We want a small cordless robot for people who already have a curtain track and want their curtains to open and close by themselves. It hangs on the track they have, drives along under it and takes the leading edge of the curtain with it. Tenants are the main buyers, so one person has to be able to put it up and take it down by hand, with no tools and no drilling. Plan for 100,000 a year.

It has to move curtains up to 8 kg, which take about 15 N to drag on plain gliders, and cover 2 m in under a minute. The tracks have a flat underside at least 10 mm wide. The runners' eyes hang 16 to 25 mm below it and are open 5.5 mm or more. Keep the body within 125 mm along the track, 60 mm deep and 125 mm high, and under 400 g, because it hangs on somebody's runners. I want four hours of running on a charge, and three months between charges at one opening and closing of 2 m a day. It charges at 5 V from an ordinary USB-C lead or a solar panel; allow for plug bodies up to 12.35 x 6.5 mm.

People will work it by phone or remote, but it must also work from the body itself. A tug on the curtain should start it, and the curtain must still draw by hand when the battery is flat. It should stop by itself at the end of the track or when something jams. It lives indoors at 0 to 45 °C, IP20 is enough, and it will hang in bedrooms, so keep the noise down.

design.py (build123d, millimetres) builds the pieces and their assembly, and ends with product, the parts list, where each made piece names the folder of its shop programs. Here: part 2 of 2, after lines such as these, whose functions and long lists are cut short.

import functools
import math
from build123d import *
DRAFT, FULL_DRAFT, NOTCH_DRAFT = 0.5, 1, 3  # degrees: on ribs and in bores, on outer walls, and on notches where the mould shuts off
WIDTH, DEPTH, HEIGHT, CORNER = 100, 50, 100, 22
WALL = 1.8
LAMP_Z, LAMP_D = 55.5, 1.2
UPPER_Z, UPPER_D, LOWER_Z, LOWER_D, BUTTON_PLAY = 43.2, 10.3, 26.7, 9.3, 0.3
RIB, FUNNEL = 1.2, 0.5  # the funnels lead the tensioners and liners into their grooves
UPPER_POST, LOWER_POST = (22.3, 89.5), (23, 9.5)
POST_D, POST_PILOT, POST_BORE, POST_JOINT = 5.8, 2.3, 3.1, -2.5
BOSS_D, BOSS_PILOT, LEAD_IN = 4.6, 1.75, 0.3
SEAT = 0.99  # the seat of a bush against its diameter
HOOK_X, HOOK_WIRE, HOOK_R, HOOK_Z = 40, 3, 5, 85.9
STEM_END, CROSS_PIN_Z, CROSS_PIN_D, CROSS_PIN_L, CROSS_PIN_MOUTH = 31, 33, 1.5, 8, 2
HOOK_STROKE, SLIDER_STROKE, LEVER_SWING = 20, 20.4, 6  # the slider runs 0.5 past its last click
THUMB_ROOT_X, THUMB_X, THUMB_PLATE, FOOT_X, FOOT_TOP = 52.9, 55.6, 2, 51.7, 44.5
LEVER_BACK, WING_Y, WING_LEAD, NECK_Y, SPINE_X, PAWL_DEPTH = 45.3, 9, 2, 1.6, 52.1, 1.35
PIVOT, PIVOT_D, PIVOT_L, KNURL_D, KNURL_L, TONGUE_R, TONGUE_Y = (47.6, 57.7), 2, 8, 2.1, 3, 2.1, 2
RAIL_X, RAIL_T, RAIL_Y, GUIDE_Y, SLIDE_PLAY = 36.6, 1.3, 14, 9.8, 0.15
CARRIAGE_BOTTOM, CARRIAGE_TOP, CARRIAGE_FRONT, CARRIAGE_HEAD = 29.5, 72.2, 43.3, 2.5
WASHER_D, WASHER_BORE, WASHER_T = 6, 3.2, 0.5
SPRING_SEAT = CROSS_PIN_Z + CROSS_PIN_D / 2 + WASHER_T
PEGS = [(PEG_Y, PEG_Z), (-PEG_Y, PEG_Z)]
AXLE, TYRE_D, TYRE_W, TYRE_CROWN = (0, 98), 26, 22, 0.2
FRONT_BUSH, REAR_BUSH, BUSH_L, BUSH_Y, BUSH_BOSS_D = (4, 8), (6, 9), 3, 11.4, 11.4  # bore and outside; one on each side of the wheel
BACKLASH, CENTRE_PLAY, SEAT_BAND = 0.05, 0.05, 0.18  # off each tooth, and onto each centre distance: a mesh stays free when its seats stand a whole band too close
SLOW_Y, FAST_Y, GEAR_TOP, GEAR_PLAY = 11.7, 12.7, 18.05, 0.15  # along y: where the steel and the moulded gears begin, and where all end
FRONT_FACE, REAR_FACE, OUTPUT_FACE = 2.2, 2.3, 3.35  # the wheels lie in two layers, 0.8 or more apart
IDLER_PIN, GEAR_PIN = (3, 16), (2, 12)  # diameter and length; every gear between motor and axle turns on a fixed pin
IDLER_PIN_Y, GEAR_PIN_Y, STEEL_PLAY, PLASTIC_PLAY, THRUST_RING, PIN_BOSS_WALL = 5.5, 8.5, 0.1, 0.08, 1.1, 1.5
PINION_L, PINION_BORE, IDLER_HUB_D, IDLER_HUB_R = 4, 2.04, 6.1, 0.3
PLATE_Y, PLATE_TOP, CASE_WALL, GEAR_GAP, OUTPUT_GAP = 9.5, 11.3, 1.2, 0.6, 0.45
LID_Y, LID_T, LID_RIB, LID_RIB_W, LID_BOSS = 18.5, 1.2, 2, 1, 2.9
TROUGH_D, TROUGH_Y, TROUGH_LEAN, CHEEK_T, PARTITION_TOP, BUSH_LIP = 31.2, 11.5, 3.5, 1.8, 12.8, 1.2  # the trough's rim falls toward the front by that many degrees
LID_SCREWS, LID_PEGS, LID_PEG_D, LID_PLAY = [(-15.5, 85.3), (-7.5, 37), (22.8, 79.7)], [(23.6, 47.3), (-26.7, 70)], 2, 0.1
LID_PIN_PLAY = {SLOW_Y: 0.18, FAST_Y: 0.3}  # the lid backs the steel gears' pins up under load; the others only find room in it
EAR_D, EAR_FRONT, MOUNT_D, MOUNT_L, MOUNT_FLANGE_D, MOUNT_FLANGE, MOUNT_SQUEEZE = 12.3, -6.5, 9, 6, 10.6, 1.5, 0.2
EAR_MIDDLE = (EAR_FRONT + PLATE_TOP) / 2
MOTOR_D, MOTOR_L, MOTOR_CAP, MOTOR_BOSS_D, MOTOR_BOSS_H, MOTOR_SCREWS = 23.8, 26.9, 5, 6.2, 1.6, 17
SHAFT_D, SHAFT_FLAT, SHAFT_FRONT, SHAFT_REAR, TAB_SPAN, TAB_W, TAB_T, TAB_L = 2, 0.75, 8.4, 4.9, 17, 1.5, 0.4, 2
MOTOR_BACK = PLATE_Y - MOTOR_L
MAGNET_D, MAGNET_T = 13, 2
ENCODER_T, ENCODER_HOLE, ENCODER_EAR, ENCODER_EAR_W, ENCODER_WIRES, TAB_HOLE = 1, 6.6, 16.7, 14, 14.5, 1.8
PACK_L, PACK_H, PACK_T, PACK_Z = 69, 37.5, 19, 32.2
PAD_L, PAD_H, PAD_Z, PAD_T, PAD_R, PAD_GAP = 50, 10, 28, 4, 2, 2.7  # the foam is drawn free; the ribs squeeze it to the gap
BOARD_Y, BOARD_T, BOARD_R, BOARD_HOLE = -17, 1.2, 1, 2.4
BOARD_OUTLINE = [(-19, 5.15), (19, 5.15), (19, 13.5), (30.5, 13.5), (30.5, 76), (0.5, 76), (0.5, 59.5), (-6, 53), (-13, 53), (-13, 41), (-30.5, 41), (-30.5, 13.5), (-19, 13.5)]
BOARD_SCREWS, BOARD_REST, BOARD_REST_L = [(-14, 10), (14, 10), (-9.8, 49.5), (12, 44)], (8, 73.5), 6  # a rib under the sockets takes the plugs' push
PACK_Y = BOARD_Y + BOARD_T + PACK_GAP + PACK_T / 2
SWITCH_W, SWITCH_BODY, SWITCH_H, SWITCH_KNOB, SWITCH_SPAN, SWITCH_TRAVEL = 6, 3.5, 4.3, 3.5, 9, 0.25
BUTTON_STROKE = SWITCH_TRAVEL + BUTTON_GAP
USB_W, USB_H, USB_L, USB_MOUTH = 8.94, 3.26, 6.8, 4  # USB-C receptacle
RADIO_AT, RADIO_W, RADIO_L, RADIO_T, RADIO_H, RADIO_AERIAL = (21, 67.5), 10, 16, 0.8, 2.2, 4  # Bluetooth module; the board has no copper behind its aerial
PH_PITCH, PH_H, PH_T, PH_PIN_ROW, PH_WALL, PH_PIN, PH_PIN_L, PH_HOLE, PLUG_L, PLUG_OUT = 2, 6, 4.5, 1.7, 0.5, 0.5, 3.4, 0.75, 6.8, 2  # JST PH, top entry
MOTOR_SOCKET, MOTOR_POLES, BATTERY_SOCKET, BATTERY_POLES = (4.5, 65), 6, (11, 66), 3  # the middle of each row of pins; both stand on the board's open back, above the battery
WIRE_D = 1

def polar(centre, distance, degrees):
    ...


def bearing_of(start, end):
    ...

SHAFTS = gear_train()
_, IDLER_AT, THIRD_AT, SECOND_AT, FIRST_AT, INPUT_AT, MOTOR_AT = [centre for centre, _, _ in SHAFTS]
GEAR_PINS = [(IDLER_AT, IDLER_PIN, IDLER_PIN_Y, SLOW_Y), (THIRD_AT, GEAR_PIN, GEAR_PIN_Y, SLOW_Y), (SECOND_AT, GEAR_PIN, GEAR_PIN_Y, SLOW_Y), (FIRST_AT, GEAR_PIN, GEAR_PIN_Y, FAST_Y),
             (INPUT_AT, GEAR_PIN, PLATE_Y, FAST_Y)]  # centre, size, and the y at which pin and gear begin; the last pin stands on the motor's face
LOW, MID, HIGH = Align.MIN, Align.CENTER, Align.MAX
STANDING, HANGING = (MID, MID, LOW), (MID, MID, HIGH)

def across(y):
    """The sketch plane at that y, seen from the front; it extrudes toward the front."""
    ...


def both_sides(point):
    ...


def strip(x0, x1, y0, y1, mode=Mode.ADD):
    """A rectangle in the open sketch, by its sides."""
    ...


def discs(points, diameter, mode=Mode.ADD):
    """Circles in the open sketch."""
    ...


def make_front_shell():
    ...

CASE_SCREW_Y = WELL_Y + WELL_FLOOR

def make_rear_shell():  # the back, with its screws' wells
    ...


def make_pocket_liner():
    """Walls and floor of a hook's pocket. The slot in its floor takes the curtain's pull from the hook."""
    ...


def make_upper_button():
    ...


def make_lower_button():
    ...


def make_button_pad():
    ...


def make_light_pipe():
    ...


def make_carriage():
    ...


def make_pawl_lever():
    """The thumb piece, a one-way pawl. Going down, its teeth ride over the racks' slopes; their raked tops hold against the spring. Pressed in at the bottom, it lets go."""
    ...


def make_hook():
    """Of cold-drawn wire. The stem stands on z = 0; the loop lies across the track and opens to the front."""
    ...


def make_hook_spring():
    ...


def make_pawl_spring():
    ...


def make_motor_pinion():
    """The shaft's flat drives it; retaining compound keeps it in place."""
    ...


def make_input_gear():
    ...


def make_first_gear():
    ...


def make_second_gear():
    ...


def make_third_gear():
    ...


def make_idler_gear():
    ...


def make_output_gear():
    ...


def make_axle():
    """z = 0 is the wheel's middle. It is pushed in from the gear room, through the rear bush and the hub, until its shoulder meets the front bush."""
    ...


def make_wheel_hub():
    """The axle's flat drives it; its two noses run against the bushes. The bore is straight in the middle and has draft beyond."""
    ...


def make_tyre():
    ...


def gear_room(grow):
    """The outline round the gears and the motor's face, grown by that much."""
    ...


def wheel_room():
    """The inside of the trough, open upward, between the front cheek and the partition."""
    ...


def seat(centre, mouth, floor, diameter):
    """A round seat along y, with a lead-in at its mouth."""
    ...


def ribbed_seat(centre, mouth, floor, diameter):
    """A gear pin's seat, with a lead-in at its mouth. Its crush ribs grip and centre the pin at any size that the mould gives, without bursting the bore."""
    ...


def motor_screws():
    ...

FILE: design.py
def make_gear_case():
    """Motor plate, gear room, the wheel's trough with both of its bearings, and two ears for the mounts. The partition shuts the greased gears off from the tyre."""
    ears, cheek, rear_boss = both_sides(UPPER_POST), -TROUGH_Y - CHEEK_T, BUSH_Y + BUSH_L - 0.1
    with BuildPart() as case:
        with BuildSketch(across(PLATE_TOP)) as trough:
            discs([AXLE], TROUGH_D)
        extrude(amount=PLATE_TOP - cheek, taper=FULL_DRAFT)
        extrude(trough.sketch, PLATE_TOP - PARTITION_TOP, taper=FULL_DRAFT)
        with Locations(Location((0, PLATE_TOP, AXLE[1] - 0.2), (TROUGH_LEAN, 0, 0))):
            Box(WIDTH, DEPTH + 2, HEIGHT, align=STANDING, mode=Mode.SUBTRACT)
        with BuildSketch(across(PLATE_TOP)):  # plate
            add(gear_room(CASE_WALL))
            discs(LID_SCREWS + LID_PEGS, BOSS_D)
            strip(-UPPER_POST[0], UPPER_POST[0], UPPER_POST[1] - 5, UPPER_POST[1] + 5)
            with BuildLine():
                Polyline((-UPPER_POST[0], UPPER_POST[1] - 4), MOTOR_AT, THIRD_AT, LID_SCREWS[-1], (UPPER_POST[0], UPPER_POST[1] - 4), close=True)
            make_face()
        extrude(amount=PLATE_TOP - PLATE_Y)
        with BuildSketch(across(PLATE_TOP)):  # wall of the gear room
            add(gear_room(CASE_WALL))
            add(gear_room(0), mode=Mode.SUBTRACT)
        extrude(amount=PLATE_TOP - LID_Y, taper=FULL_DRAFT)
        with BuildSketch(across(PLATE_TOP)):  # partition, above the trough's rim
            add(gear_room(CASE_WALL / 2))
            discs([AXLE], TROUGH_D - CASE_WALL, Mode.INTERSECT)
        extrude(amount=PLATE_TOP - PARTITION_TOP)
        with BuildSketch(across(PLATE_TOP)):
            discs(LID_SCREWS + LID_PEGS, BOSS_D)
        extrude(amount=PLATE_TOP - LID_Y, taper=FULL_DRAFT)
        with BuildSketch(across(PLATE_TOP)):  # ears and their webs
            discs(ears, EAR_D)
            strip(-UPPER_POST[0], UPPER_POST[0], UPPER_POST[1] - 1, UPPER_POST[1] + 1)
        extrude(amount=PLATE_TOP - EAR_FRONT, taper=FULL_DRAFT)
        for start, end in ((-BUSH_Y, -BUSH_Y - BUSH_L - BUSH_LIP), (BUSH_Y, rear_boss)):  # bosses for the axle's bushes
            with BuildSketch(across(start)):
                discs([AXLE], BUSH_BOSS_D)
            extrude(amount=start - end, taper=FULL_DRAFT)
        add(wheel_room(), mode=Mode.SUBTRACT)
        with BuildSketch(across(LID_Y)):
            discs(LID_PEGS, LID_PEG_D)
        extrude(amount=-LID_T)
        chamfer(case.faces().group_by(Axis.Y)[-1].edges(), LEAD_IN)
        for centre, (diameter, _), foot, gear in GEAR_PINS:  # a thrust ring for each gear, and a boss and seat for its pin
            with BuildSketch(across(PLATE_TOP)):
                discs([centre], diameter + 2 * THRUST_RING)
            extrude(amount=PLATE_TOP - gear + GEAR_PLAY)
            if foot < PLATE_Y:
                with BuildSketch(across(PLATE_Y)):
                    discs([centre], diameter + 2 * PIN_BOSS_WALL)
                extrude(amount=PLATE_Y - foot + BUSH_LIP, taper=FULL_DRAFT)
            add(ribbed_seat(centre, gear - GEAR_PLAY, foot, diameter), mode=Mode.SUBTRACT)
        add([seat(AXLE, rear_boss, 0, REAR_BUSH[1] * SEAT), seat(AXLE, -TROUGH_Y, -BUSH_Y - BUSH_L, FRONT_BUSH[1] * SEAT)], mode=Mode.SUBTRACT)
        with BuildSketch(across(-BUSH_Y)):
            discs([AXLE], FRONT_BUSH[0] + 1)
        extrude(amount=BUSH_L + BUSH_LIP, mode=Mode.SUBTRACT)
        for mouth in (EAR_FRONT, PLATE_TOP):  # the mounts' bores narrow from both ends
            with BuildSketch(across(mouth)):
                discs(ears, MOUNT_D)
            extrude(amount=mouth - EAR_MIDDLE, taper=FULL_DRAFT, mode=Mode.SUBTRACT)
        with BuildSketch(across(LID_Y)):
            discs(LID_SCREWS, BOSS_PILOT)
        extrude(amount=LID_Y - PLATE_TOP, mode=Mode.SUBTRACT)
        with BuildSketch(across(PLATE_Y)):  # the pegs' bosses are cored
            discs(LID_PEGS, BOSS_PILOT)
        extrude(amount=PLATE_Y - LID_Y + CASE_WALL, mode=Mode.SUBTRACT)
        with BuildSketch(across(PLATE_Y)):
            discs([MOTOR_AT], MOTOR_BOSS_D + 0.06)
            discs(motor_screws(), 2.3)
        extrude(amount=PLATE_Y - PLATE_TOP, mode=Mode.SUBTRACT)
    return case.part


def make_gear_lid():
    """Shuts the gear room and steadies the pins' far ends; it carries no bearing. Two pegs set it to the case."""
    back, thrust, screw_room = LID_Y + LID_T, GEAR_TOP + GEAR_PLAY, BOSS_D / 2 + 1
    pins = [centre for centre, *_ in GEAR_PINS]
    spokes = [(pin, polar(screw, screw_room, bearing_of(screw, pin))) for pin, screw in zip((IDLER_AT, FIRST_AT, IDLER_AT), LID_SCREWS)]
    with BuildPart() as lid:
        with BuildSketch(across(LID_Y)):
            add(gear_room(CASE_WALL - 0.15))
            discs(LID_SCREWS + LID_PEGS, BOSS_D + 0.6)
        extrude(amount=-LID_T)
        for start, end in [*zip(pins, pins[1:] + pins[:1]), *spokes]:  # ribs from pin to pin, and toward the screws
            with BuildSketch(across(back)), Locations(Location(start, bearing_of(start, end))):
                Rectangle(math.dist(start, end), LID_RIB_W, align=(LOW, MID))
            extrude(amount=-LID_RIB, taper=FULL_DRAFT)
        with BuildSketch(across(LID_Y)):  # keeps the axle and the output gear in place
            discs([AXLE], REAR_BUSH[1])
        extrude(amount=LID_Y - thrust)
        for centre, (diameter, length), foot, gear in GEAR_PINS:
            with BuildSketch(across(LID_Y)):
                discs([centre], diameter + 2 * THRUST_RING)
            extrude(amount=LID_Y - thrust)
            with BuildSketch(across(back)):
                discs([centre], diameter + 2 * PIN_BOSS_WALL)
            extrude(amount=-LID_BOSS, taper=FULL_DRAFT)
            add(seat(centre, thrust, foot + length + GEAR_PLAY, diameter + LID_PIN_PLAY[gear]), mode=Mode.SUBTRACT)
        with BuildSketch(across(back)):
            discs(LID_PEGS[:1], LID_PEG_D + LID_PLAY)
            with Locations(LID_PEGS[1]):  # the far peg only keeps the lid from turning
                SlotCenterToCenter(0.5, LID_PEG_D + LID_PLAY, rotation=bearing_of(*LID_PEGS))
            discs(LID_SCREWS, BOARD_HOLE + 0.2)
        extrude(amount=LID_T, mode=Mode.SUBTRACT)
    return lid.part


def make_drive_mount():
    with BuildPart() as mount:
        Cylinder(MOUNT_FLANGE_D / 2, MOUNT_FLANGE, align=STANDING)
        Cylinder(MOUNT_D / 2 + 0.05, MOUNT_L, align=HANGING)
        chamfer(mount.edges().sort_by(Axis.Z)[0], 0.4)
        Hole(POST_D / 2)
        chamfer(mount.faces().sort_by(Axis.Z)[-1].inner_wires()[0].edges(), FUNNEL)
    return mount.part


# ---------------------------------------------------------------- boards and pads

def socket_pins(middle, poles):
    """An upright row, from pin 1 downward."""
    return [(middle[0], middle[1] + ((poles - 1) / 2 - k) * PH_PITCH) for k in range(poles)]


MOTOR_PINS, BATTERY_PINS = socket_pins(MOTOR_SOCKET, MOTOR_POLES), socket_pins(BATTERY_SOCKET, BATTERY_POLES)


def make_main_board():
    with BuildPart() as board:
        with BuildSketch() as outline:
            with BuildLine():
                Polyline(*BOARD_OUTLINE, close=True)
            make_face()
            fillet(outline.vertices(), BOARD_R)
            discs(BOARD_SCREWS, BOARD_HOLE, Mode.SUBTRACT)
            discs(MOTOR_PINS + BATTERY_PINS, PH_HOLE, Mode.SUBTRACT)
        extrude(amount=BOARD_T)
    return board.part


def make_encoder_board():
    with BuildPart() as board:
        with BuildSketch() as outline:
            Circle(MOTOR_D / 2)
            strip(-ENCODER_EAR, 0, -ENCODER_EAR_W / 2, ENCODER_EAR_W / 2)
            fillet([corner for corner in outline.vertices() if corner.X < 0], BOARD_R)
            Circle(ENCODER_HOLE / 2, mode=Mode.SUBTRACT)
            discs([(0, TAB_SPAN / 2), (0, -TAB_SPAN / 2)], TAB_HOLE, Mode.SUBTRACT)
        extrude(amount=ENCODER_T)
    return board.part


def make_battery_pad():
    with BuildPart() as pad:
        with BuildSketch():
            RectangleRounded(PAD_L, PAD_H, PAD_R)
        extrude(amount=PAD_T)
    return pad.part


# ---------------------------------------------------------------- bought parts

def make_motor():
    """The face lies on z = 0, the can toward -z."""
    with BuildPart() as motor:
        Cylinder(MOTOR_D / 2, MOTOR_L - MOTOR_CAP, align=HANGING)
        fillet(motor.edges().sort_by(Axis.Z)[-1], 0.9)
        Cylinder(MOTOR_D / 2 - 0.5, MOTOR_L, align=HANGING)
        with Locations((0, 0, -MOTOR_L / 2)):
            Cylinder(MOTOR_BOSS_D / 2, MOTOR_L + 2 * MOTOR_BOSS_H)
        with Locations((0, TAB_SPAN / 2, -MOTOR_L), (0, -TAB_SPAN / 2, -MOTOR_L)):
            Box(TAB_W, TAB_T, TAB_L, align=HANGING)
        Hole(SHAFT_D / 2 + 0.02)
        with Locations((MOTOR_SCREWS / 2, 0, 0), (-MOTOR_SCREWS / 2, 0, 0)):
            Cylinder(1, 3, align=HANGING, mode=Mode.SUBTRACT)
    return motor.part


def make_motor_shaft():
    with BuildPart() as shaft:
        with Locations((0, 0, SHAFT_FRONT)):
            Cylinder(SHAFT_D / 2, SHAFT_FRONT + MOTOR_L + SHAFT_REAR, align=HANGING)
        chamfer(shaft.edges().filter_by(GeomType.CIRCLE), 0.2)
        with Locations((SHAFT_FLAT, 0, SHAFT_FRONT)):
            Box(SHAFT_D, SHAFT_D, PINION_L + 0.1, align=(LOW, MID, HIGH), mode=Mode.SUBTRACT)
    return shaft.part


def ring(outside, bore, length, edge=0):
    with BuildPart() as piece:
        Cylinder(outside / 2, length, align=STANDING)
        Hole(bore / 2)
        if edge:
            chamfer(piece.edges().filter_by(GeomType.CIRCLE), edge)
    return piece.part


def make_encoder_magnet():
    return ring(MAGNET_D, SHAFT_D - 0.03, MAGNET_T)


def make_axle_bush():
    return ring(FRONT_BUSH[1], FRONT_BUSH[0], BUSH_L, 0.2)


def make_gear_bush():
    return ring(REAR_BUSH[1], REAR_BUSH[0], BUSH_L, 0.2)


def make_spring_washer():
    return ring(WASHER_D, WASHER_BORE, WASHER_T)


def dowel(diameter, length):
    with BuildPart() as pin:
        Cylinder(diameter / 2, length, align=STANDING)
        chamfer(pin.edges().filter_by(GeomType.CIRCLE), 0.2)
    return pin.part


def make_gear_pin():
    return dowel(*GEAR_PIN)


def make_gear_spindle():
    return dowel(*IDLER_PIN)


def make_pivot_pin():
    with BuildPart() as pin:
        add(dowel(PIVOT_D, PIVOT_L))
        with BuildSketch(Plane.XY.offset(PIVOT_L / 2)), PolarLocations(KNURL_D / 2 - 0.2, 12):
            RegularPolygon(0.2, 3)
        extrude(amount=KNURL_L / 2, both=True)
    return pin.part


def make_cross_pin():
    with BuildPart() as pin:
        Cylinder(CROSS_PIN_D / 2, CROSS_PIN_L)
        chamfer(pin.edges().filter_by(GeomType.CIRCLE), 0.15)
        Hole(CROSS_PIN_D / 2 - 0.3)
        Box(CROSS_PIN_D, 0.18, CROSS_PIN_L, align=(LOW, MID, MID), mode=Mode.SUBTRACT)
    return pin.part


def pan_screw(diameter, length, head_d, head_h, point):
    """The head bears on z = 0; point is the length of a tapping screw's tip."""
    with BuildPart() as screw:
        with BuildSketch(Plane.XZ):
            with BuildLine():
                tip = (0.1 * diameter, -length) if point else (0.38 * diameter, -length)
                Polyline((0, -length), tip, (diameter / 2, (point or 0.12 * diameter) - length), (diameter / 2, 0), (head_d / 2, 0), (head_d / 2, 0.55 * head_h), (0.33 * head_d, head_h), (0, head_h), close=True)
            make_face()
        revolve(axis=Axis.Z)
        with BuildSketch(Plane.XY.offset(head_h)):
            Rectangle(0.55 * head_d, 0.13 * head_d)
            Rectangle(0.13 * head_d, 0.55 * head_d)
        extrude(amount=-0.6 * head_h, mode=Mode.SUBTRACT)
    return screw.part


def make_case_screw():
    return pan_screw(2.9, 25, 5.5, 2.4, 2.3)


def make_small_screw():
    return pan_screw(2.2, 6.5, 4.2, 1.8, 0)


def make_motor_screw():
    return pan_screw(2, 4, 4, 1.6, 0)


def make_battery():
    with BuildPart() as pack:
        with BuildSketch(Plane.YZ):
            SlotOverall(PACK_H, PACK_T, rotation=90)
        extrude(amount=PACK_L / 2, both=True)
        fillet(pack.faces().filter_by(Axis.X).edges(), 0.6)
    return pack.part


def make_switch_body():
    with BuildPart() as switch:
        Box(SWITCH_W, SWITCH_W, SWITCH_BODY, align=STANDING)
        with GridLocations(0, 4.5, 1, 2):
            Box(SWITCH_SPAN, 0.7, 0.3, align=STANDING)
        with Locations((0, 0, SWITCH_BODY)):
            Hole(SWITCH_KNOB / 2 + 0.1, 0.8 + SWITCH_TRAVEL)
    return switch.part


def make_switch_plunger():
    with BuildPart() as plunger:
        with Locations((0, 0, SWITCH_H)):
            Cylinder(SWITCH_KNOB / 2, SWITCH_H - SWITCH_BODY + 0.8, align=HANGING)
        chamfer(plunger.edges().sort_by(Axis.Z)[-1], 0.15)
    return plunger.part


def make_charging_socket():
    """USB-C receptacle. It lies on z = 0 with its mouth on y = 0, facing -y."""
    mouth = Plane.XZ.shift_origin((0, 0, USB_H / 2))
    with BuildPart() as socket:
        with BuildSketch(mouth):
            RectangleRounded(USB_W, USB_H, 1.2)
        extrude(amount=-USB_L)
        with BuildSketch(mouth):
            SlotOverall(8.34, 2.56)
            Rectangle(6.69, 0.7, mode=Mode.SUBTRACT)
        extrude(amount=-6.2, mode=Mode.SUBTRACT)
    return socket.part


def make_radio_module():
    """Bluetooth module. It lies on z = 0; its aerial lies toward +y, beyond the shield."""
    with BuildPart() as module:
        Box(RADIO_W, RADIO_L, RADIO_T, align=STANDING)
        with Locations((0, -RADIO_AERIAL / 2, 0)):
            Box(RADIO_W - 0.6, RADIO_L - RADIO_AERIAL - 0.6, RADIO_H, align=STANDING)
    return module.part


def plug_body(poles, grow):
    """A JST PH housing with its grip and its key, in its socket's coordinates."""
    half, back, front = (poles - 1) * PH_PITCH / 2 + 1.95, -PH_PIN_ROW, PH_T - PH_PIN_ROW
    with BuildPart() as plug:
        with BuildSketch(Plane.XY.offset(PH_H + PLUG_OUT)):
            strip(PH_WALL - half - grow, half - PH_WALL + grow, back + PH_WALL, front - PH_WALL)
            strip(2.4 - half, half - 2.4, back, 0)
        extrude(amount=-PLUG_L)
        with BuildSketch(Plane.XY.offset(PH_H + PLUG_OUT)):
            strip(-half, half, back, front)
        extrude(amount=-PLUG_OUT / 2)
    return plug.part


def ph_socket(poles):
    """It stands on z = 0 with its mouth upward; its pins lie along x."""
    with BuildPart() as socket:
        with Locations((0, -PH_PIN_ROW, 0)):
            Box((poles - 1) * PH_PITCH + 3.9, PH_T, PH_H, align=(MID, LOW, LOW))
        with GridLocations(PH_PITCH, 0, poles, 1):
            Box(PH_PIN, PH_PIN, PH_PIN_L, align=HANGING)
        add(plug_body(poles, 0), mode=Mode.SUBTRACT)
    return socket.part


def make_motor_socket():
    return ph_socket(MOTOR_POLES)


def make_battery_socket():
    return ph_socket(BATTERY_POLES)


def make_motor_plug():
    return plug_body(MOTOR_POLES, 0.02)


def make_battery_plug():
    return plug_body(BATTERY_POLES, 0.02)


def frontward(point, y, turn=0):
    """The place of a piece at (x, z) and y whose own z points to the front."""
    return Location((point[0], y, point[1]), (90, 0, turn))


def rearward(point, y, turn=0):
    return Location((point[0], y, point[1]), (-90, 0, -turn))


if __name__ == "__main__":
    SIDES = [Location(), Location((0, 0, 0), (0, 0, 180))]
    POSTS, EARS, BUTTONS = both_sides(UPPER_POST) + both_sides(LOWER_POST), both_sides(UPPER_POST), [(0, UPPER_Z), (0, LOWER_Z)]
    FLOOR, BOARD_BACK = WALL - DEPTH / 2, BOARD_Y + BOARD_T
    _, idler_turn, third_turn, second_turn, first_turn, input_turn, motor_turn = [turn for _, turn, _ in SHAFTS]
    liner, carriage, lever, hook = make_pocket_liner(), make_carriage(), make_pawl_lever(), make_hook()
    hook_spring, pawl_spring, washer, cross_pin, pivot_pin = make_hook_spring(), make_pawl_spring(), make_spring_washer(), make_cross_pin(), make_pivot_pin()
    gear_pin, mount = make_gear_pin(), make_drive_mount()
    case_screw, small_screw, motor_screw = make_case_screw(), make_small_screw(), make_motor_screw()
    switch, plunger = make_switch_body(), make_switch_plunger()

    assembly = Compound(children=[
        Location() * make_front_shell(),  # Front shell-1
        Location() * make_rear_shell(),  # Rear shell-1
        *[rearward(at, CASE_SCREW_Y) * case_screw for at in POSTS],  # Case screw
        *[side * liner for side in SIDES],  # Pocket liner
        frontward(BUTTONS[0], FLOOR) * make_upper_button(),  # Upper button-1
        frontward(BUTTONS[1], FLOOR) * make_lower_button(),  # Lower button-1
        frontward((0, LAMP_Z), FLOOR) * make_light_pipe(),  # Light pipe-1
        *[side * carriage for side in SIDES],  # Carriage
        *[side * lever for side in SIDES],  # Pawl lever
        *[side * frontward(PIVOT, PIVOT_L / 2) * pivot_pin for side in SIDES],  # Pivot pin
        *[side * Location((RAIL_X + RAIL_T, y, z), (0, 90, 0)) * pawl_spring for side in SIDES for y, z in PEGS],  # Pawl spring
        *[Location((x, 0, z)) * hook for x, z in both_sides((HOOK_X, STEM_END))],  # Hook
        *[side * Location((HOOK_X, 0, SPRING_SEAT)) * hook_spring for side in SIDES],  # Hook spring
        *[side * Location((HOOK_X, 0, SPRING_SEAT - WASHER_T)) * washer for side in SIDES],  # Spring washer
        *[side * frontward((HOOK_X, CROSS_PIN_Z), 0) * cross_pin for side in SIDES],  # Cross pin
        Location() * make_gear_case(),  # Gear case-1
        Location() * make_gear_lid(),  # Gear lid-1
        *[rearward(at, LID_Y + LID_T) * small_screw for at in LID_SCREWS],  # Lid screw
        *[place * mount for at in EARS for place in (frontward(at, EAR_FRONT), rearward(at, PLATE_TOP))],  # Drive mount
        frontward(AXLE, -BUSH_Y) * make_axle_bush(),  # Axle bush-1
        rearward(AXLE, BUSH_Y) * make_gear_bush(),  # Gear bush-1
        *[rearward(at, foot) * gear_pin for at, size, foot, _ in GEAR_PINS if size == GEAR_PIN],  # Gear pin
        rearward(IDLER_AT, IDLER_PIN_Y) * make_gear_spindle(),  # Gear spindle-1
        frontward(AXLE, 0) * make_axle(),  # Axle-1
        frontward(AXLE, 0) * make_wheel_hub(),  # Wheel hub-1
        frontward(AXLE, 0) * make_tyre(),  # Tyre-1
        frontward(AXLE, GEAR_TOP) * make_output_gear(),  # Output gear-1
        frontward(IDLER_AT, GEAR_TOP, idler_turn) * make_idler_gear(),  # Idler gear-1
        rearward(THIRD_AT, SLOW_Y, third_turn) * make_third_gear(),  # Third gear-1
        frontward(SECOND_AT, GEAR_TOP, second_turn) * make_second_gear(),  # Second gear-1
        rearward(FIRST_AT, FAST_Y, first_turn) * make_first_gear(),  # First gear-1
        frontward(INPUT_AT, GEAR_TOP, input_turn) * make_input_gear(),  # Input gear-1
        frontward(MOTOR_AT, PLATE_Y + SHAFT_FRONT, motor_turn) * make_motor_pinion(),  # Motor pinion-1
        rearward(MOTOR_AT, PLATE_Y) * make_motor(),  # Motor-1
        rearward(MOTOR_AT, PLATE_Y, motor_turn) * make_motor_shaft(),  # Motor shaft-1
        *[rearward(at, PLATE_TOP) * motor_screw for at in motor_screws()],  # Motor screw, thread lock
        frontward(MOTOR_AT, MOTOR_BACK) * make_encoder_board(),  # Encoder board-1
        rearward(MOTOR_AT, MOTOR_BACK - SHAFT_REAR) * make_encoder_magnet(),  # Encoder magnet-1
        frontward((0, 0), BOARD_BACK) * make_main_board(),  # Main board-1
        *[rearward(at, BOARD_BACK) * small_screw for at in BOARD_SCREWS],  # Board screw
        *[frontward(at, BOARD_Y) * switch for at in BUTTONS],  # Switch body
        *[frontward(at, BOARD_Y) * plunger for at in BUTTONS],  # Switch plunger
        frontward((0, (UPPER_Z + LOWER_Z) / 2), BOARD_Y, 90) * make_button_pad(),  # Button pad-1
        frontward((0, USB_MOUTH), BOARD_Y) * make_charging_socket(),  # Charging socket-1
        frontward(RADIO_AT, BOARD_Y) * make_radio_module(),  # Radio module-1
        rearward(MOTOR_SOCKET, BOARD_BACK, 90) * make_motor_socket(),  # Motor socket-1
        rearward(MOTOR_SOCKET, BOARD_BACK, 90) * make_motor_plug(),  # Motor plug-1
        rearward(BATTERY_SOCKET, BOARD_BACK, 90) * make_battery_socket(),  # Battery socket-1
        rearward(BATTERY_SOCKET, BOARD_BACK, 90) * make_battery_plug(),  # Battery plug-1
        Location((0, PACK_Y, PACK_Z)) * make_battery(),  # Battery-1
        rearward((0, PAD_Z), PACK_Y + PACK_T / 2) * make_battery_pad(),  # Battery pad-1
    ])

    X, Y, Z, FRONT, DOWN = [1, 0, 0], [0, 1, 0], [0, 0, 1], [0, -1, 0], [0, 0, -1]
    HANDS = [("right", 1, 1), ("left", 2, -1)]  # name, number of its copies, sign of x
    TRAIN = [("wheel", "Output gear-1"), ("idler", "Idler gear-1"), ("third gear", "Third gear-1"), ("second gear", "Second gear-1"), ("first gear", "First gear-1"),
             ("input gear", "Input gear-1"), ("rotor", "Motor pinion-1")]
    WHITE, MOTOR = "white plastic", "brushed DC motor 260 with flatted shaft and a rear shaft for the encoder, 3.7 V, 14400 rpm, 0.65 ohm, rated 1.85 mN m at 0.98 A, stall 13 mN m"
    SWITCH = "tactile switch 6 x 6 x 4.3, surface mount, 1.6 N"
    SMALL_SCREW = "thread-forming screw for plastics 2.2 x 6.5, pan head, cross recess, flat end"
    SMALL_THREAD = [{"male": True, "d": 2.2, "pitch": -0.8, "from": [0, 0, 0], "to": [0, 0, -6.5]}]
    PLUG_TOP, OILED_BRONZE = BOARD_BACK + PH_H + PLUG_OUT, "sintered bronze SINT-A50, oil-soaked"

    def made(name, material, finish):
        return {name: {"folder": name.lower().replace(" ", "_"), "material": material, "finish": finish}}

    def bought(name, sold_as, material, finish, grams, **more):
        return {name: {"bought": sold_as, "material": material, "finish": finish, "grams": grams, **more}}

    def copies(name, count):
        return [f"{name}-{k + 1}" for k in range(count)]

    def put(names, way=None, travel=None):
        return {"put": names if isinstance(names, list) else [names], **({"from": way, "travel": travel} if way else {})}

    def pawl_springs(n):
        return copies("Pawl spring", 2 * n)[-2:]

    def harness_wire(k, colour):
        """Its bow over the motor lets the drive be held clear while both plugs go in."""
        hole = (MOTOR_AT[0] - ENCODER_WIRES, MOTOR_BACK, MOTOR_AT[1] + (2.5 - k) * PH_PITCH)
        y, (x, z) = -3.5 + 1.2 * k, MOTOR_PINS[k]
        side, over, down = (MOTOR_AT[0] - MOTOR_D / 2 - 1, y, MOTOR_AT[1] + 8), (MOTOR_AT[0] + 2, y, MOTOR_AT[1] + MOTOR_D / 2 + 3), (x, y, z + 4)
        return {"d": WIRE_D, "finish": f"{colour} plastic", "through": [["frame", hole, Y], ["frame", side, [0.5, 0, 1]], ["frame", over, X], ["frame", down, DOWN], ["frame", (x, PLUG_TOP, z), FRONT]]}

    def battery_wire(k, colour):
        x, z = BATTERY_PINS[k]
        lead, bow = (x + 14 - k * PH_PITCH, PACK_Y, PACK_Z + PACK_H / 2), (x + 5, PLUG_TOP + 6, z)
        return {"d": WIRE_D + 0.2, "finish": f"{colour} plastic", "through": [["frame", lead, Z], ["frame", bow, [-1, 0, 0]], ["frame", (x, PLUG_TOP, z), FRONT]]}

    def tensioner_steps(name, n, sign):
        return {"group": f"{name} tensioner", "steps": [
            put(f"Carriage-{n}"), put(f"Spring washer-{n}", [-sign, 0, 0], 15), put(f"Hook spring-{n}", [-sign, 0, 0], 15), put(f"Hook-{n}", Z, 50), put(f"Cross pin-{n}", FRONT, 20),
            put(pawl_springs(n), [sign, 0, 0], 15), put(f"Pawl lever-{n}", [sign, 0, 0], 15), put(f"Pivot pin-{n}", FRONT, 20)]}

    product = {
        "name": "Curtain track robot",
        "yearly": 100000,
        "pieces": {
            **made("Front shell", "ABS", WHITE), **made("Rear shell", "ABS", WHITE), **made("Pocket liner", "ABS", WHITE),
            **made("Upper button", "ABS", WHITE), **made("Lower button", "ABS", WHITE), **made("Light pipe", "PC", "clear"),
            **made("Carriage", "acetal (POM)", "black plastic"), **made("Pawl lever", "PA6-GF30", WHITE), **made("Hook", "stainless steel 304", "stainless steel"),
            **made("Hook spring", "spring steel", "steel"), **made("Pawl spring", "spring steel", "steel"),
            **made("Gear case", "PA6-GF30", "black plastic"), **made("Gear lid", "PA6-GF30", "black plastic"), **made("Drive mount", "silicone", "grey rubber"),
            **made("Axle", "stainless steel 303", "stainless steel"), **made("Wheel hub", "PA6-GF30", "grey plastic"), **made("Tyre", "TPE", "#a9a7a8 plastic"),
            **made("Output gear", "sintered steel", "steel"), **made("Idler gear", "sintered steel", "steel"), **made("Third gear", "sintered steel", "steel"),
            **made("Second gear", "sintered steel", "steel"), **made("First gear", "PA6-GF30", "black plastic"), **made("Input gear", "acetal (POM)", WHITE), **made("Motor pinion", "brass C360", "brass"),
            **made("Main board", "FR4", "green plastic"), **made("Encoder board", "FR4", "green plastic"), **made("Battery pad", "foam", "black rubber"), **made("Button pad", "foam", "grey rubber"),
            "Case screw": {"bought": "TAPPING 2.9x25"}, "Motor screw, thread lock": {"bought": "ISO7045 M2x4"},
            **bought("Lid screw", SMALL_SCREW, "steel", "zinc steel", 0.35, threads=SMALL_THREAD), **bought("Board screw", SMALL_SCREW, "steel", "zinc steel", 0.35, threads=SMALL_THREAD),
            **bought("Pivot pin", "knurled hinge pin 2 x 8, straight knurl 2.1 x 3 in the middle", "stainless steel 303", "stainless steel", 0.2),
            **bought("Gear pin", "hardened dowel pin 2 m6 x 12, steel, ISO 8734", "hardened steel, 60 HRC", "ground steel", 0.29),
            **bought("Gear spindle", "hardened dowel pin 3 m6 x 16, steel, ISO 8734", "hardened steel, 60 HRC", "ground steel", 0.88),
            **bought("Gear bush", "sintered bronze bush 6 x 9 x 3", OILED_BRONZE, "bronze, brass-coloured", 0.7),
            **bought("Cross pin", "slotted spring pin ISO 8752 1.5 x 8, heavy duty, 1.58 kN", "spring steel", "oiled spring steel", 0.066, flexible=True),
            **bought("Spring washer", "small plain washer 3.2 x 6 x 0.5, steel, ISO 7092", "steel", "zinc steel", 0.08),
            **bought("Axle bush", "sintered bronze bush 4 x 8 x 3, ISO 2795", OILED_BRONZE, "bronze, brass-coloured", 0.75),
            **bought("Motor", MOTOR, "steel", "zinc steel", 27, threads=[{"male": False, "d": 2, "pitch": 0.4, "from": [x, 0, 0], "to": [x, 0, -3]} for x in (MOTOR_SCREWS / 2, -MOTOR_SCREWS / 2)]),
            **bought("Motor shaft", MOTOR, "steel", "steel", 1),
            **bought("Encoder magnet", "encoder magnet ring 13 x 2 x 2, 8 poles, plastic-bonded ferrite", "PA6", "dark grey plastic", 0.9),
            **bought("Battery", "lithium-ion battery pack of two 18650 cells, 3.7 V, 4 Ah, with protection board and thermistor", "steel", "blue plastic", 95),
            **bought("Switch body", SWITCH, "pa6", "black plastic", 0.25), **bought("Switch plunger", SWITCH, "pom", "grey plastic", 0.03),
            **bought("Charging socket", "USB-C socket GCT USB4125, 6 pins, 5 V 3 A", "steel", "stainless steel", 0.6),
            **bought("Radio module", "Bluetooth Low Energy module 16 x 10 x 2.2 with aerial, surface mount, 3 V", "steel", "stainless steel", 0.6),
            **bought("Motor socket", "JST PH socket B6B-PH-K-S, top entry, 6 pins, 2 A", "pa6", "beige plastic", 0.6), **bought("Motor plug", "JST PH plug PHR-6, 6 pins, 2 A", "pa6", WHITE, 0.4),
            **bought("Battery socket", "JST PH socket B3B-PH-K-S, top entry, 3 pins, 2 A", "pa6", "beige plastic", 0.4), **bought("Battery plug", "JST PH plug PHR-3, 3 pins, 2 A", "pa6", WHITE, 0.2),
        },
        "bodies": {
            "frame": ["Front shell-1"],
            "wheel": ["Axle-1", "Wheel hub-1", "Tyre-1", "Output gear-1"],
            **{body: [gear] for body, gear in TRAIN[1:-1]},
            "rotor": ["Motor shaft-1", "Motor pinion-1", "Encoder magnet-1"],
            **{f"{name} slider": [f"Carriage-{n}", f"Pivot pin-{n}", f"Hook spring-{n}", *pawl_springs(n)] for name, n, _ in HANDS},
            **{f"{name} pawl": [f"Pawl lever-{n}"] for name, n, _ in HANDS},
            **{f"{name} hook": [f"Hook-{n}", f"Cross pin-{n}", f"Spring washer-{n}"] for name, n, _ in HANDS},
            "upper button": ["Upper button-1"], "lower button": ["Lower button-1"], "upper switch": ["Switch plunger-1"], "lower switch": ["Switch plunger-2"],
        },
        "joins": [
            ["Light pipe-1", "Front shell-1", "glue"], ["Tyre-1", "Wheel hub-1", "overmould"],
            *[[part, "Gear case-1", "press"] for part in ("Axle bush-1", "Gear bush-1", *copies("Gear pin", 4), "Gear spindle-1")],
            ["Motor pinion-1", "Motor shaft-1", "glue"], ["Encoder magnet-1", "Motor shaft-1", "press"], ["Encoder board-1", "Motor-1", "solder"],
            *[[f"Pivot pin-{n}", f"Carriage-{n}", "press"] for _, n, _ in HANDS], *[[f"Cross pin-{n}", f"Hook-{n}", "press"] for _, n, _ in HANDS],
            *[[part, "Main board-1", "solder"] for part in (*copies("Switch body", 2), "Charging socket-1", "Radio module-1", "Motor socket-1", "Battery socket-1")],
            ["Motor plug-1", "Motor socket-1", "press"], ["Battery plug-1", "Battery socket-1", "press"],  # the plugs' friction locks
            ["Battery pad-1", "Battery-1", "glue"], ["Button pad-1", "Main board-1", "glue"],  # self-adhesive
        ],
        "joints": [
            *[{"name": body, "type": "hinge", "on": "frame", "moves": body, "at": [x, GEAR_TOP - OUTPUT_FACE, z], "axis": Y} for (body, _), ((x, z), _, _) in zip(TRAIN, SHAFTS)],
            *[joint for name, n, sign in HANDS for joint in (
                {"name": f"{name} slider", "type": "slide", "on": "frame", "moves": f"{name} slider", "at": [sign * RAIL_X, 0, PIVOT[1]], "axis": DOWN, "range": [0, SLIDER_STROKE],
                 "after": {f"{name} pawl": LEVER_SWING}, "holds_by": [f"Pawl lever-{n}", "Front shell-1"]},  # both shells' racks hold it, and going down the pawl clicks over them unpressed
                {"name": f"{name} pawl", "type": "hinge", "on": f"{name} slider", "moves": f"{name} pawl", "at": [sign * PIVOT[0], 0, PIVOT[1]], "axis": [0, sign, 0], "range": [0, LEVER_SWING]},
                {"name": f"{name} hook", "type": "slide", "on": f"{name} slider", "moves": f"{name} hook", "at": [sign * HOOK_X, 0, CARRIAGE_TOP], "axis": Z, "range": [0, HOOK_STROKE]})],
            *[joint for name, (_, z) in zip(("upper", "lower"), BUTTONS) for joint in (
                {"name": f"{name} button", "type": "slide", "on": "frame", "moves": f"{name} button", "at": [0, FLOOR, z], "axis": Y, "range": [0, BUTTON_STROKE]},
                {"name": f"{name} switch", "type": "slide", "on": "frame", "moves": f"{name} switch", "at": [0, BOARD_Y - SWITCH_H, z], "axis": Y, "range": [0, SWITCH_TRAVEL]})],
        ],
        "stops": [
            *[stop for name, n, _ in HANDS for stop in (
                *[{"joint": f"{name} slider", "at": end, "between": [f"Carriage-{n}", "Front shell-1"]} for end in (0, SLIDER_STROKE)],
                *[{"joint": f"{name} hook", "at": end, "between": [f"Cross pin-{n}", f"Carriage-{n}"]} for end in (0, HOOK_STROKE)],
                {"joint": f"{name} pawl", "at": 0, "between": [f"Pawl lever-{n}", "Front shell-1"]},
                {"joint": f"{name} pawl", "at": LEVER_SWING, "between": [f"Pawl lever-{n}", f"Carriage-{n}"]})],
            *[stop for n, name in enumerate(("Upper", "Lower"), 1) for stop in (  # a button goes in until its switch bottoms
                {"joint": f"{name.lower()} button", "at": 0, "between": [f"{name} button-1", "Front shell-1"]},
                {"joint": f"{name.lower()} button", "at": BUTTON_STROKE, "between": [f"{name} button-1", f"Switch plunger-{n}"]})],
        ],
        "couples": [{"follows": body, "drive": before, "ratio": ratio, "between": [gear, mate]} for (before, mate), (body, gear), (_, _, ratio) in zip(TRAIN, TRAIN[1:], SHAFTS[1:])],
        "followers": [{"joint": "upper switch", "between": ["Switch plunger-1", "Upper button-1"], "toward": -1}, {"joint": "lower switch", "between": ["Switch plunger-2", "Lower button-1"], "toward": -1}],
        "bends": [["Button pad-1", "Upper button-1"], ["Button pad-1", "Lower button-1"]],
        "springs": [spring for name, n, sign in HANDS for spring in (
            {"copy": f"Hook spring-{n}", "from": [f"{name} hook", [sign * HOOK_X, 0, SPRING_SEAT]], "to": [f"{name} slider", [sign * HOOK_X, 0, CARRIAGE_TOP - CARRIAGE_HEAD]]},
            *[{"copy": copy, "from": [f"{name} slider", [sign * (RAIL_X + RAIL_T), sign * y, z]], "to": [f"{name} pawl", [sign * LEVER_BACK, sign * y, z]]} for copy, (y, z) in zip(pawl_springs(n), PEGS)])],
        # 1.85 mN m x 259 x 0.72 (six meshes and the bushes) gives 0.34 N m, or 26 N at the tread. An 8 kg curtain on gliders takes 15 N, the two runners
        # that the hooks pull down 0.19 x 2 x 24 = 9.1 N, and the tyre's rolling 0.5 N: 24.6 N, which asks a friction of 0.55 of the tyre's 45 N.
        # Bridge, shunt and fuse drop 0.65 V, which leaves 38 r/min, or 51 mm/s; unloaded it runs at 73 mm/s. The bridge's limit of 1.33 A sets the peak,
        # and keeps a blocked motor to 1.2 W.
        "drives": [{"joint": "wheel", "by": ["Motor-1", "Motor shaft-1"], "rated": 0.34, "peak": 0.5, "speed": 225, "brake": False}],

        # Rails: VBUS, 5 V 1 A from a charger or solar panel, through the USB-C socket to the TP4056 charger, whose 1 to 2 W the ground pours spread.
        #        VBAT, 3.7 V 1.4 A at most from the pack (red, black; yellow is its thermistor), through a 2 A PTC fuse to the DRV8833 bridge and the regulator.
        #        +3V0, 20 mA from the MCP1700, to the accelerometer and the Bluetooth module, which also hears the remote.
        # Motor: from the bridge, limited to 1.33 A, by the harness's red and black wires. Encoder: one two-channel Hall latch, by the other four wires,
        # fed through a P-FET switch only while the robot moves. The accelerometer (10 uA) wakes the module at a tug, and tells it of a track's end or a jam,
        # where the runners stop and the body jolts and tilts, whether the tyre slips or not.
        # Both switches and the LED are on the main board. Either switch puts the bridge to sleep through a diode, without the module; so does the module's watchdog.
        "cables": [*[harness_wire(k, colour) for k, colour in enumerate(("red", "black", "green", "yellow", "white", "blue"))],
                   *[battery_wire(k, colour) for k, colour in enumerate(("red", "black", "yellow"))]],
        "order": [
            {"group": "motor", "steps": [put(["Motor-1", "Motor shaft-1"]), put("Encoder board-1", FRONT, 10), put("Encoder magnet-1", FRONT, 10)]},
            {"group": "wheel", "steps": [put("Wheel hub-1"), put("Tyre-1", Y, 30)]},  # the tyre is moulded over the hub, not slid on
            {"group": "drive", "steps": [
                put("Gear case-1"), put("Axle bush-1", Y, 40), put(["Gear bush-1", *copies("Gear pin", 4), "Gear spindle-1"], Y, 18),
                put("@motor", FRONT, 35), put(copies("Motor screw, thread lock", 2), Y, 15), put("Motor pinion-1", Y, 10), put("@wheel", Z, 30), put("Axle-1", Y, 40),
                put(["Third gear-1", "First gear-1"], Y, 12), put(["Second gear-1", "Input gear-1"], Y, 12), put("Idler gear-1", Y, 12), put("Output gear-1", Y, 12),
                put("Gear lid-1", Y, 10), put(copies("Lid screw", 3), Y, 10), put(["Drive mount-1", "Drive mount-3"], FRONT, 20), put(["Drive mount-2", "Drive mount-4"], Y, 20)]},
            *[tensioner_steps(*hand) for hand in HANDS],
            {"group": "board", "steps": [
                put("Main board-1"), put(["Switch body-1", "Switch plunger-1"], FRONT, 10), put(["Switch body-2", "Switch plunger-2"], FRONT, 10),
                put("Charging socket-1", FRONT, 10), put("Radio module-1", FRONT, 10), put(["Motor socket-1", "Battery socket-1"], Y, 10), put("Button pad-1", FRONT, 10)]},
            {"group": "battery", "steps": [put("Battery-1"), put("Battery pad-1", Y, 10)]},
            put("Front shell-1"), put("Light pipe-1", Y, 30), put(["Upper button-1", "Lower button-1"], Y, 30),
            {"put": ["@board"], "path": [[0, 0, 1.2], [0, 30, 0]]}, put(copies("Board screw", 4), Y, 30),
            put("@battery", Y, 25), put("Motor plug-1", Y, 25), put("Battery plug-1", Y, 25), put("@drive", Y, 30),  # each plug comes on the leads of its unit
            *[step for name, n, _ in HANDS for step in (
                {"group": f"{name} hook unit", "steps": [put(f"@{name} tensioner"), put(f"Pocket liner-{n}", Z, 30)]}, put(f"@{name} hook unit", Y, 20))],
            put("Rear shell-1", Y, 30), put(copies("Case screw", 4), Y, 35),
        ],
        "show": [
            {"move": {"right hook": 14, "left hook": 14}, "seconds": 0.8},  # the hooks are drawn out to the runners
            {"move": {"right pawl": LEVER_SWING, "left pawl": LEVER_SWING}, "seconds": 0.3},
            {"move": {"right slider": 15, "left slider": 15, "right hook": 17, "left hook": 17}, "seconds": 0.9},  # the sliders tension them
            {"move": {"right pawl": 0, "left pawl": 0}, "seconds": 0.3},
            {"move": {"upper button": BUTTON_STROKE}, "seconds": 0.2}, {"move": {"upper button": 0}, "seconds": 0.2}, {"light": True, "seconds": 0.2},
            {"move": {"wheel": 400}, "seconds": 1.5, "steady": True},  # the curtain opens
            {"move": {"lower button": BUTTON_STROKE}, "seconds": 0.2}, {"move": {"lower button": 0}, "seconds": 0.2},
            {"move": {"wheel": 0}, "seconds": 1.5, "steady": True},  # and closes
        ],
        "tolerances": {
            "Gear case": {"datums": [[0, PLATE_TOP, MOTOR_AT[1]], [IDLER_AT[0], PLATE_Y, IDLER_AT[1]]],  # the gear room's floor, and the seat in the middle of the train
                          "features": [*[{"at": [x, PLATE_Y + 1, z], "position": SEAT_BAND} for (x, z), _, _ in SHAFTS[2:]],
                                       *[{"at": [AXLE[0], y, AXLE[1]], "position": SEAT_BAND} for y in (BUSH_Y + 1, -BUSH_Y - 2)]]},
            "Gear lid": {"datums": [[0, LID_Y, MOTOR_AT[1]], [LID_PEGS[0][0], LID_Y + LID_T / 2, LID_PEGS[0][1]]],
                         "features": [{"at": [x, LID_Y + LID_T, z], "position": LID_PIN_PLAY[gear]} for (x, z), _, _, gear in GEAR_PINS]},
        },
        "spec": {
            "size": [2 * THUMB_X, DEPTH, AXLE[1] + TYRE_D / 2],
            "grams": 335,
            "volts": 3.7, "watts": 3.6, "ip": 20, "run_hours": 4, "celsius": [0, 45],
            "loads": [{"joint": "wheel", "newton_metres": 0.5},
                      {"on": "Tyre-1", "newtons": 51, "way": DOWN, "at": [0, 0, AXLE[1] + TYRE_D / 2]},
                      *[{"on": f"Hook-{n}", "newtons": 27, "way": Z, "at": [sign * HOOK_X, 0, HOOK_Z + HOOK_R]} for _, n, sign in HANDS],  # at the end of the springs' stroke
                      {"on": "Hook-1", "newtons": 20, "way": X, "at": [HOOK_X, 0, HOOK_Z + HOOK_R]}],  # the drag of its own runner and of an 8 kg curtain, whose weight the track carries
        },
    }
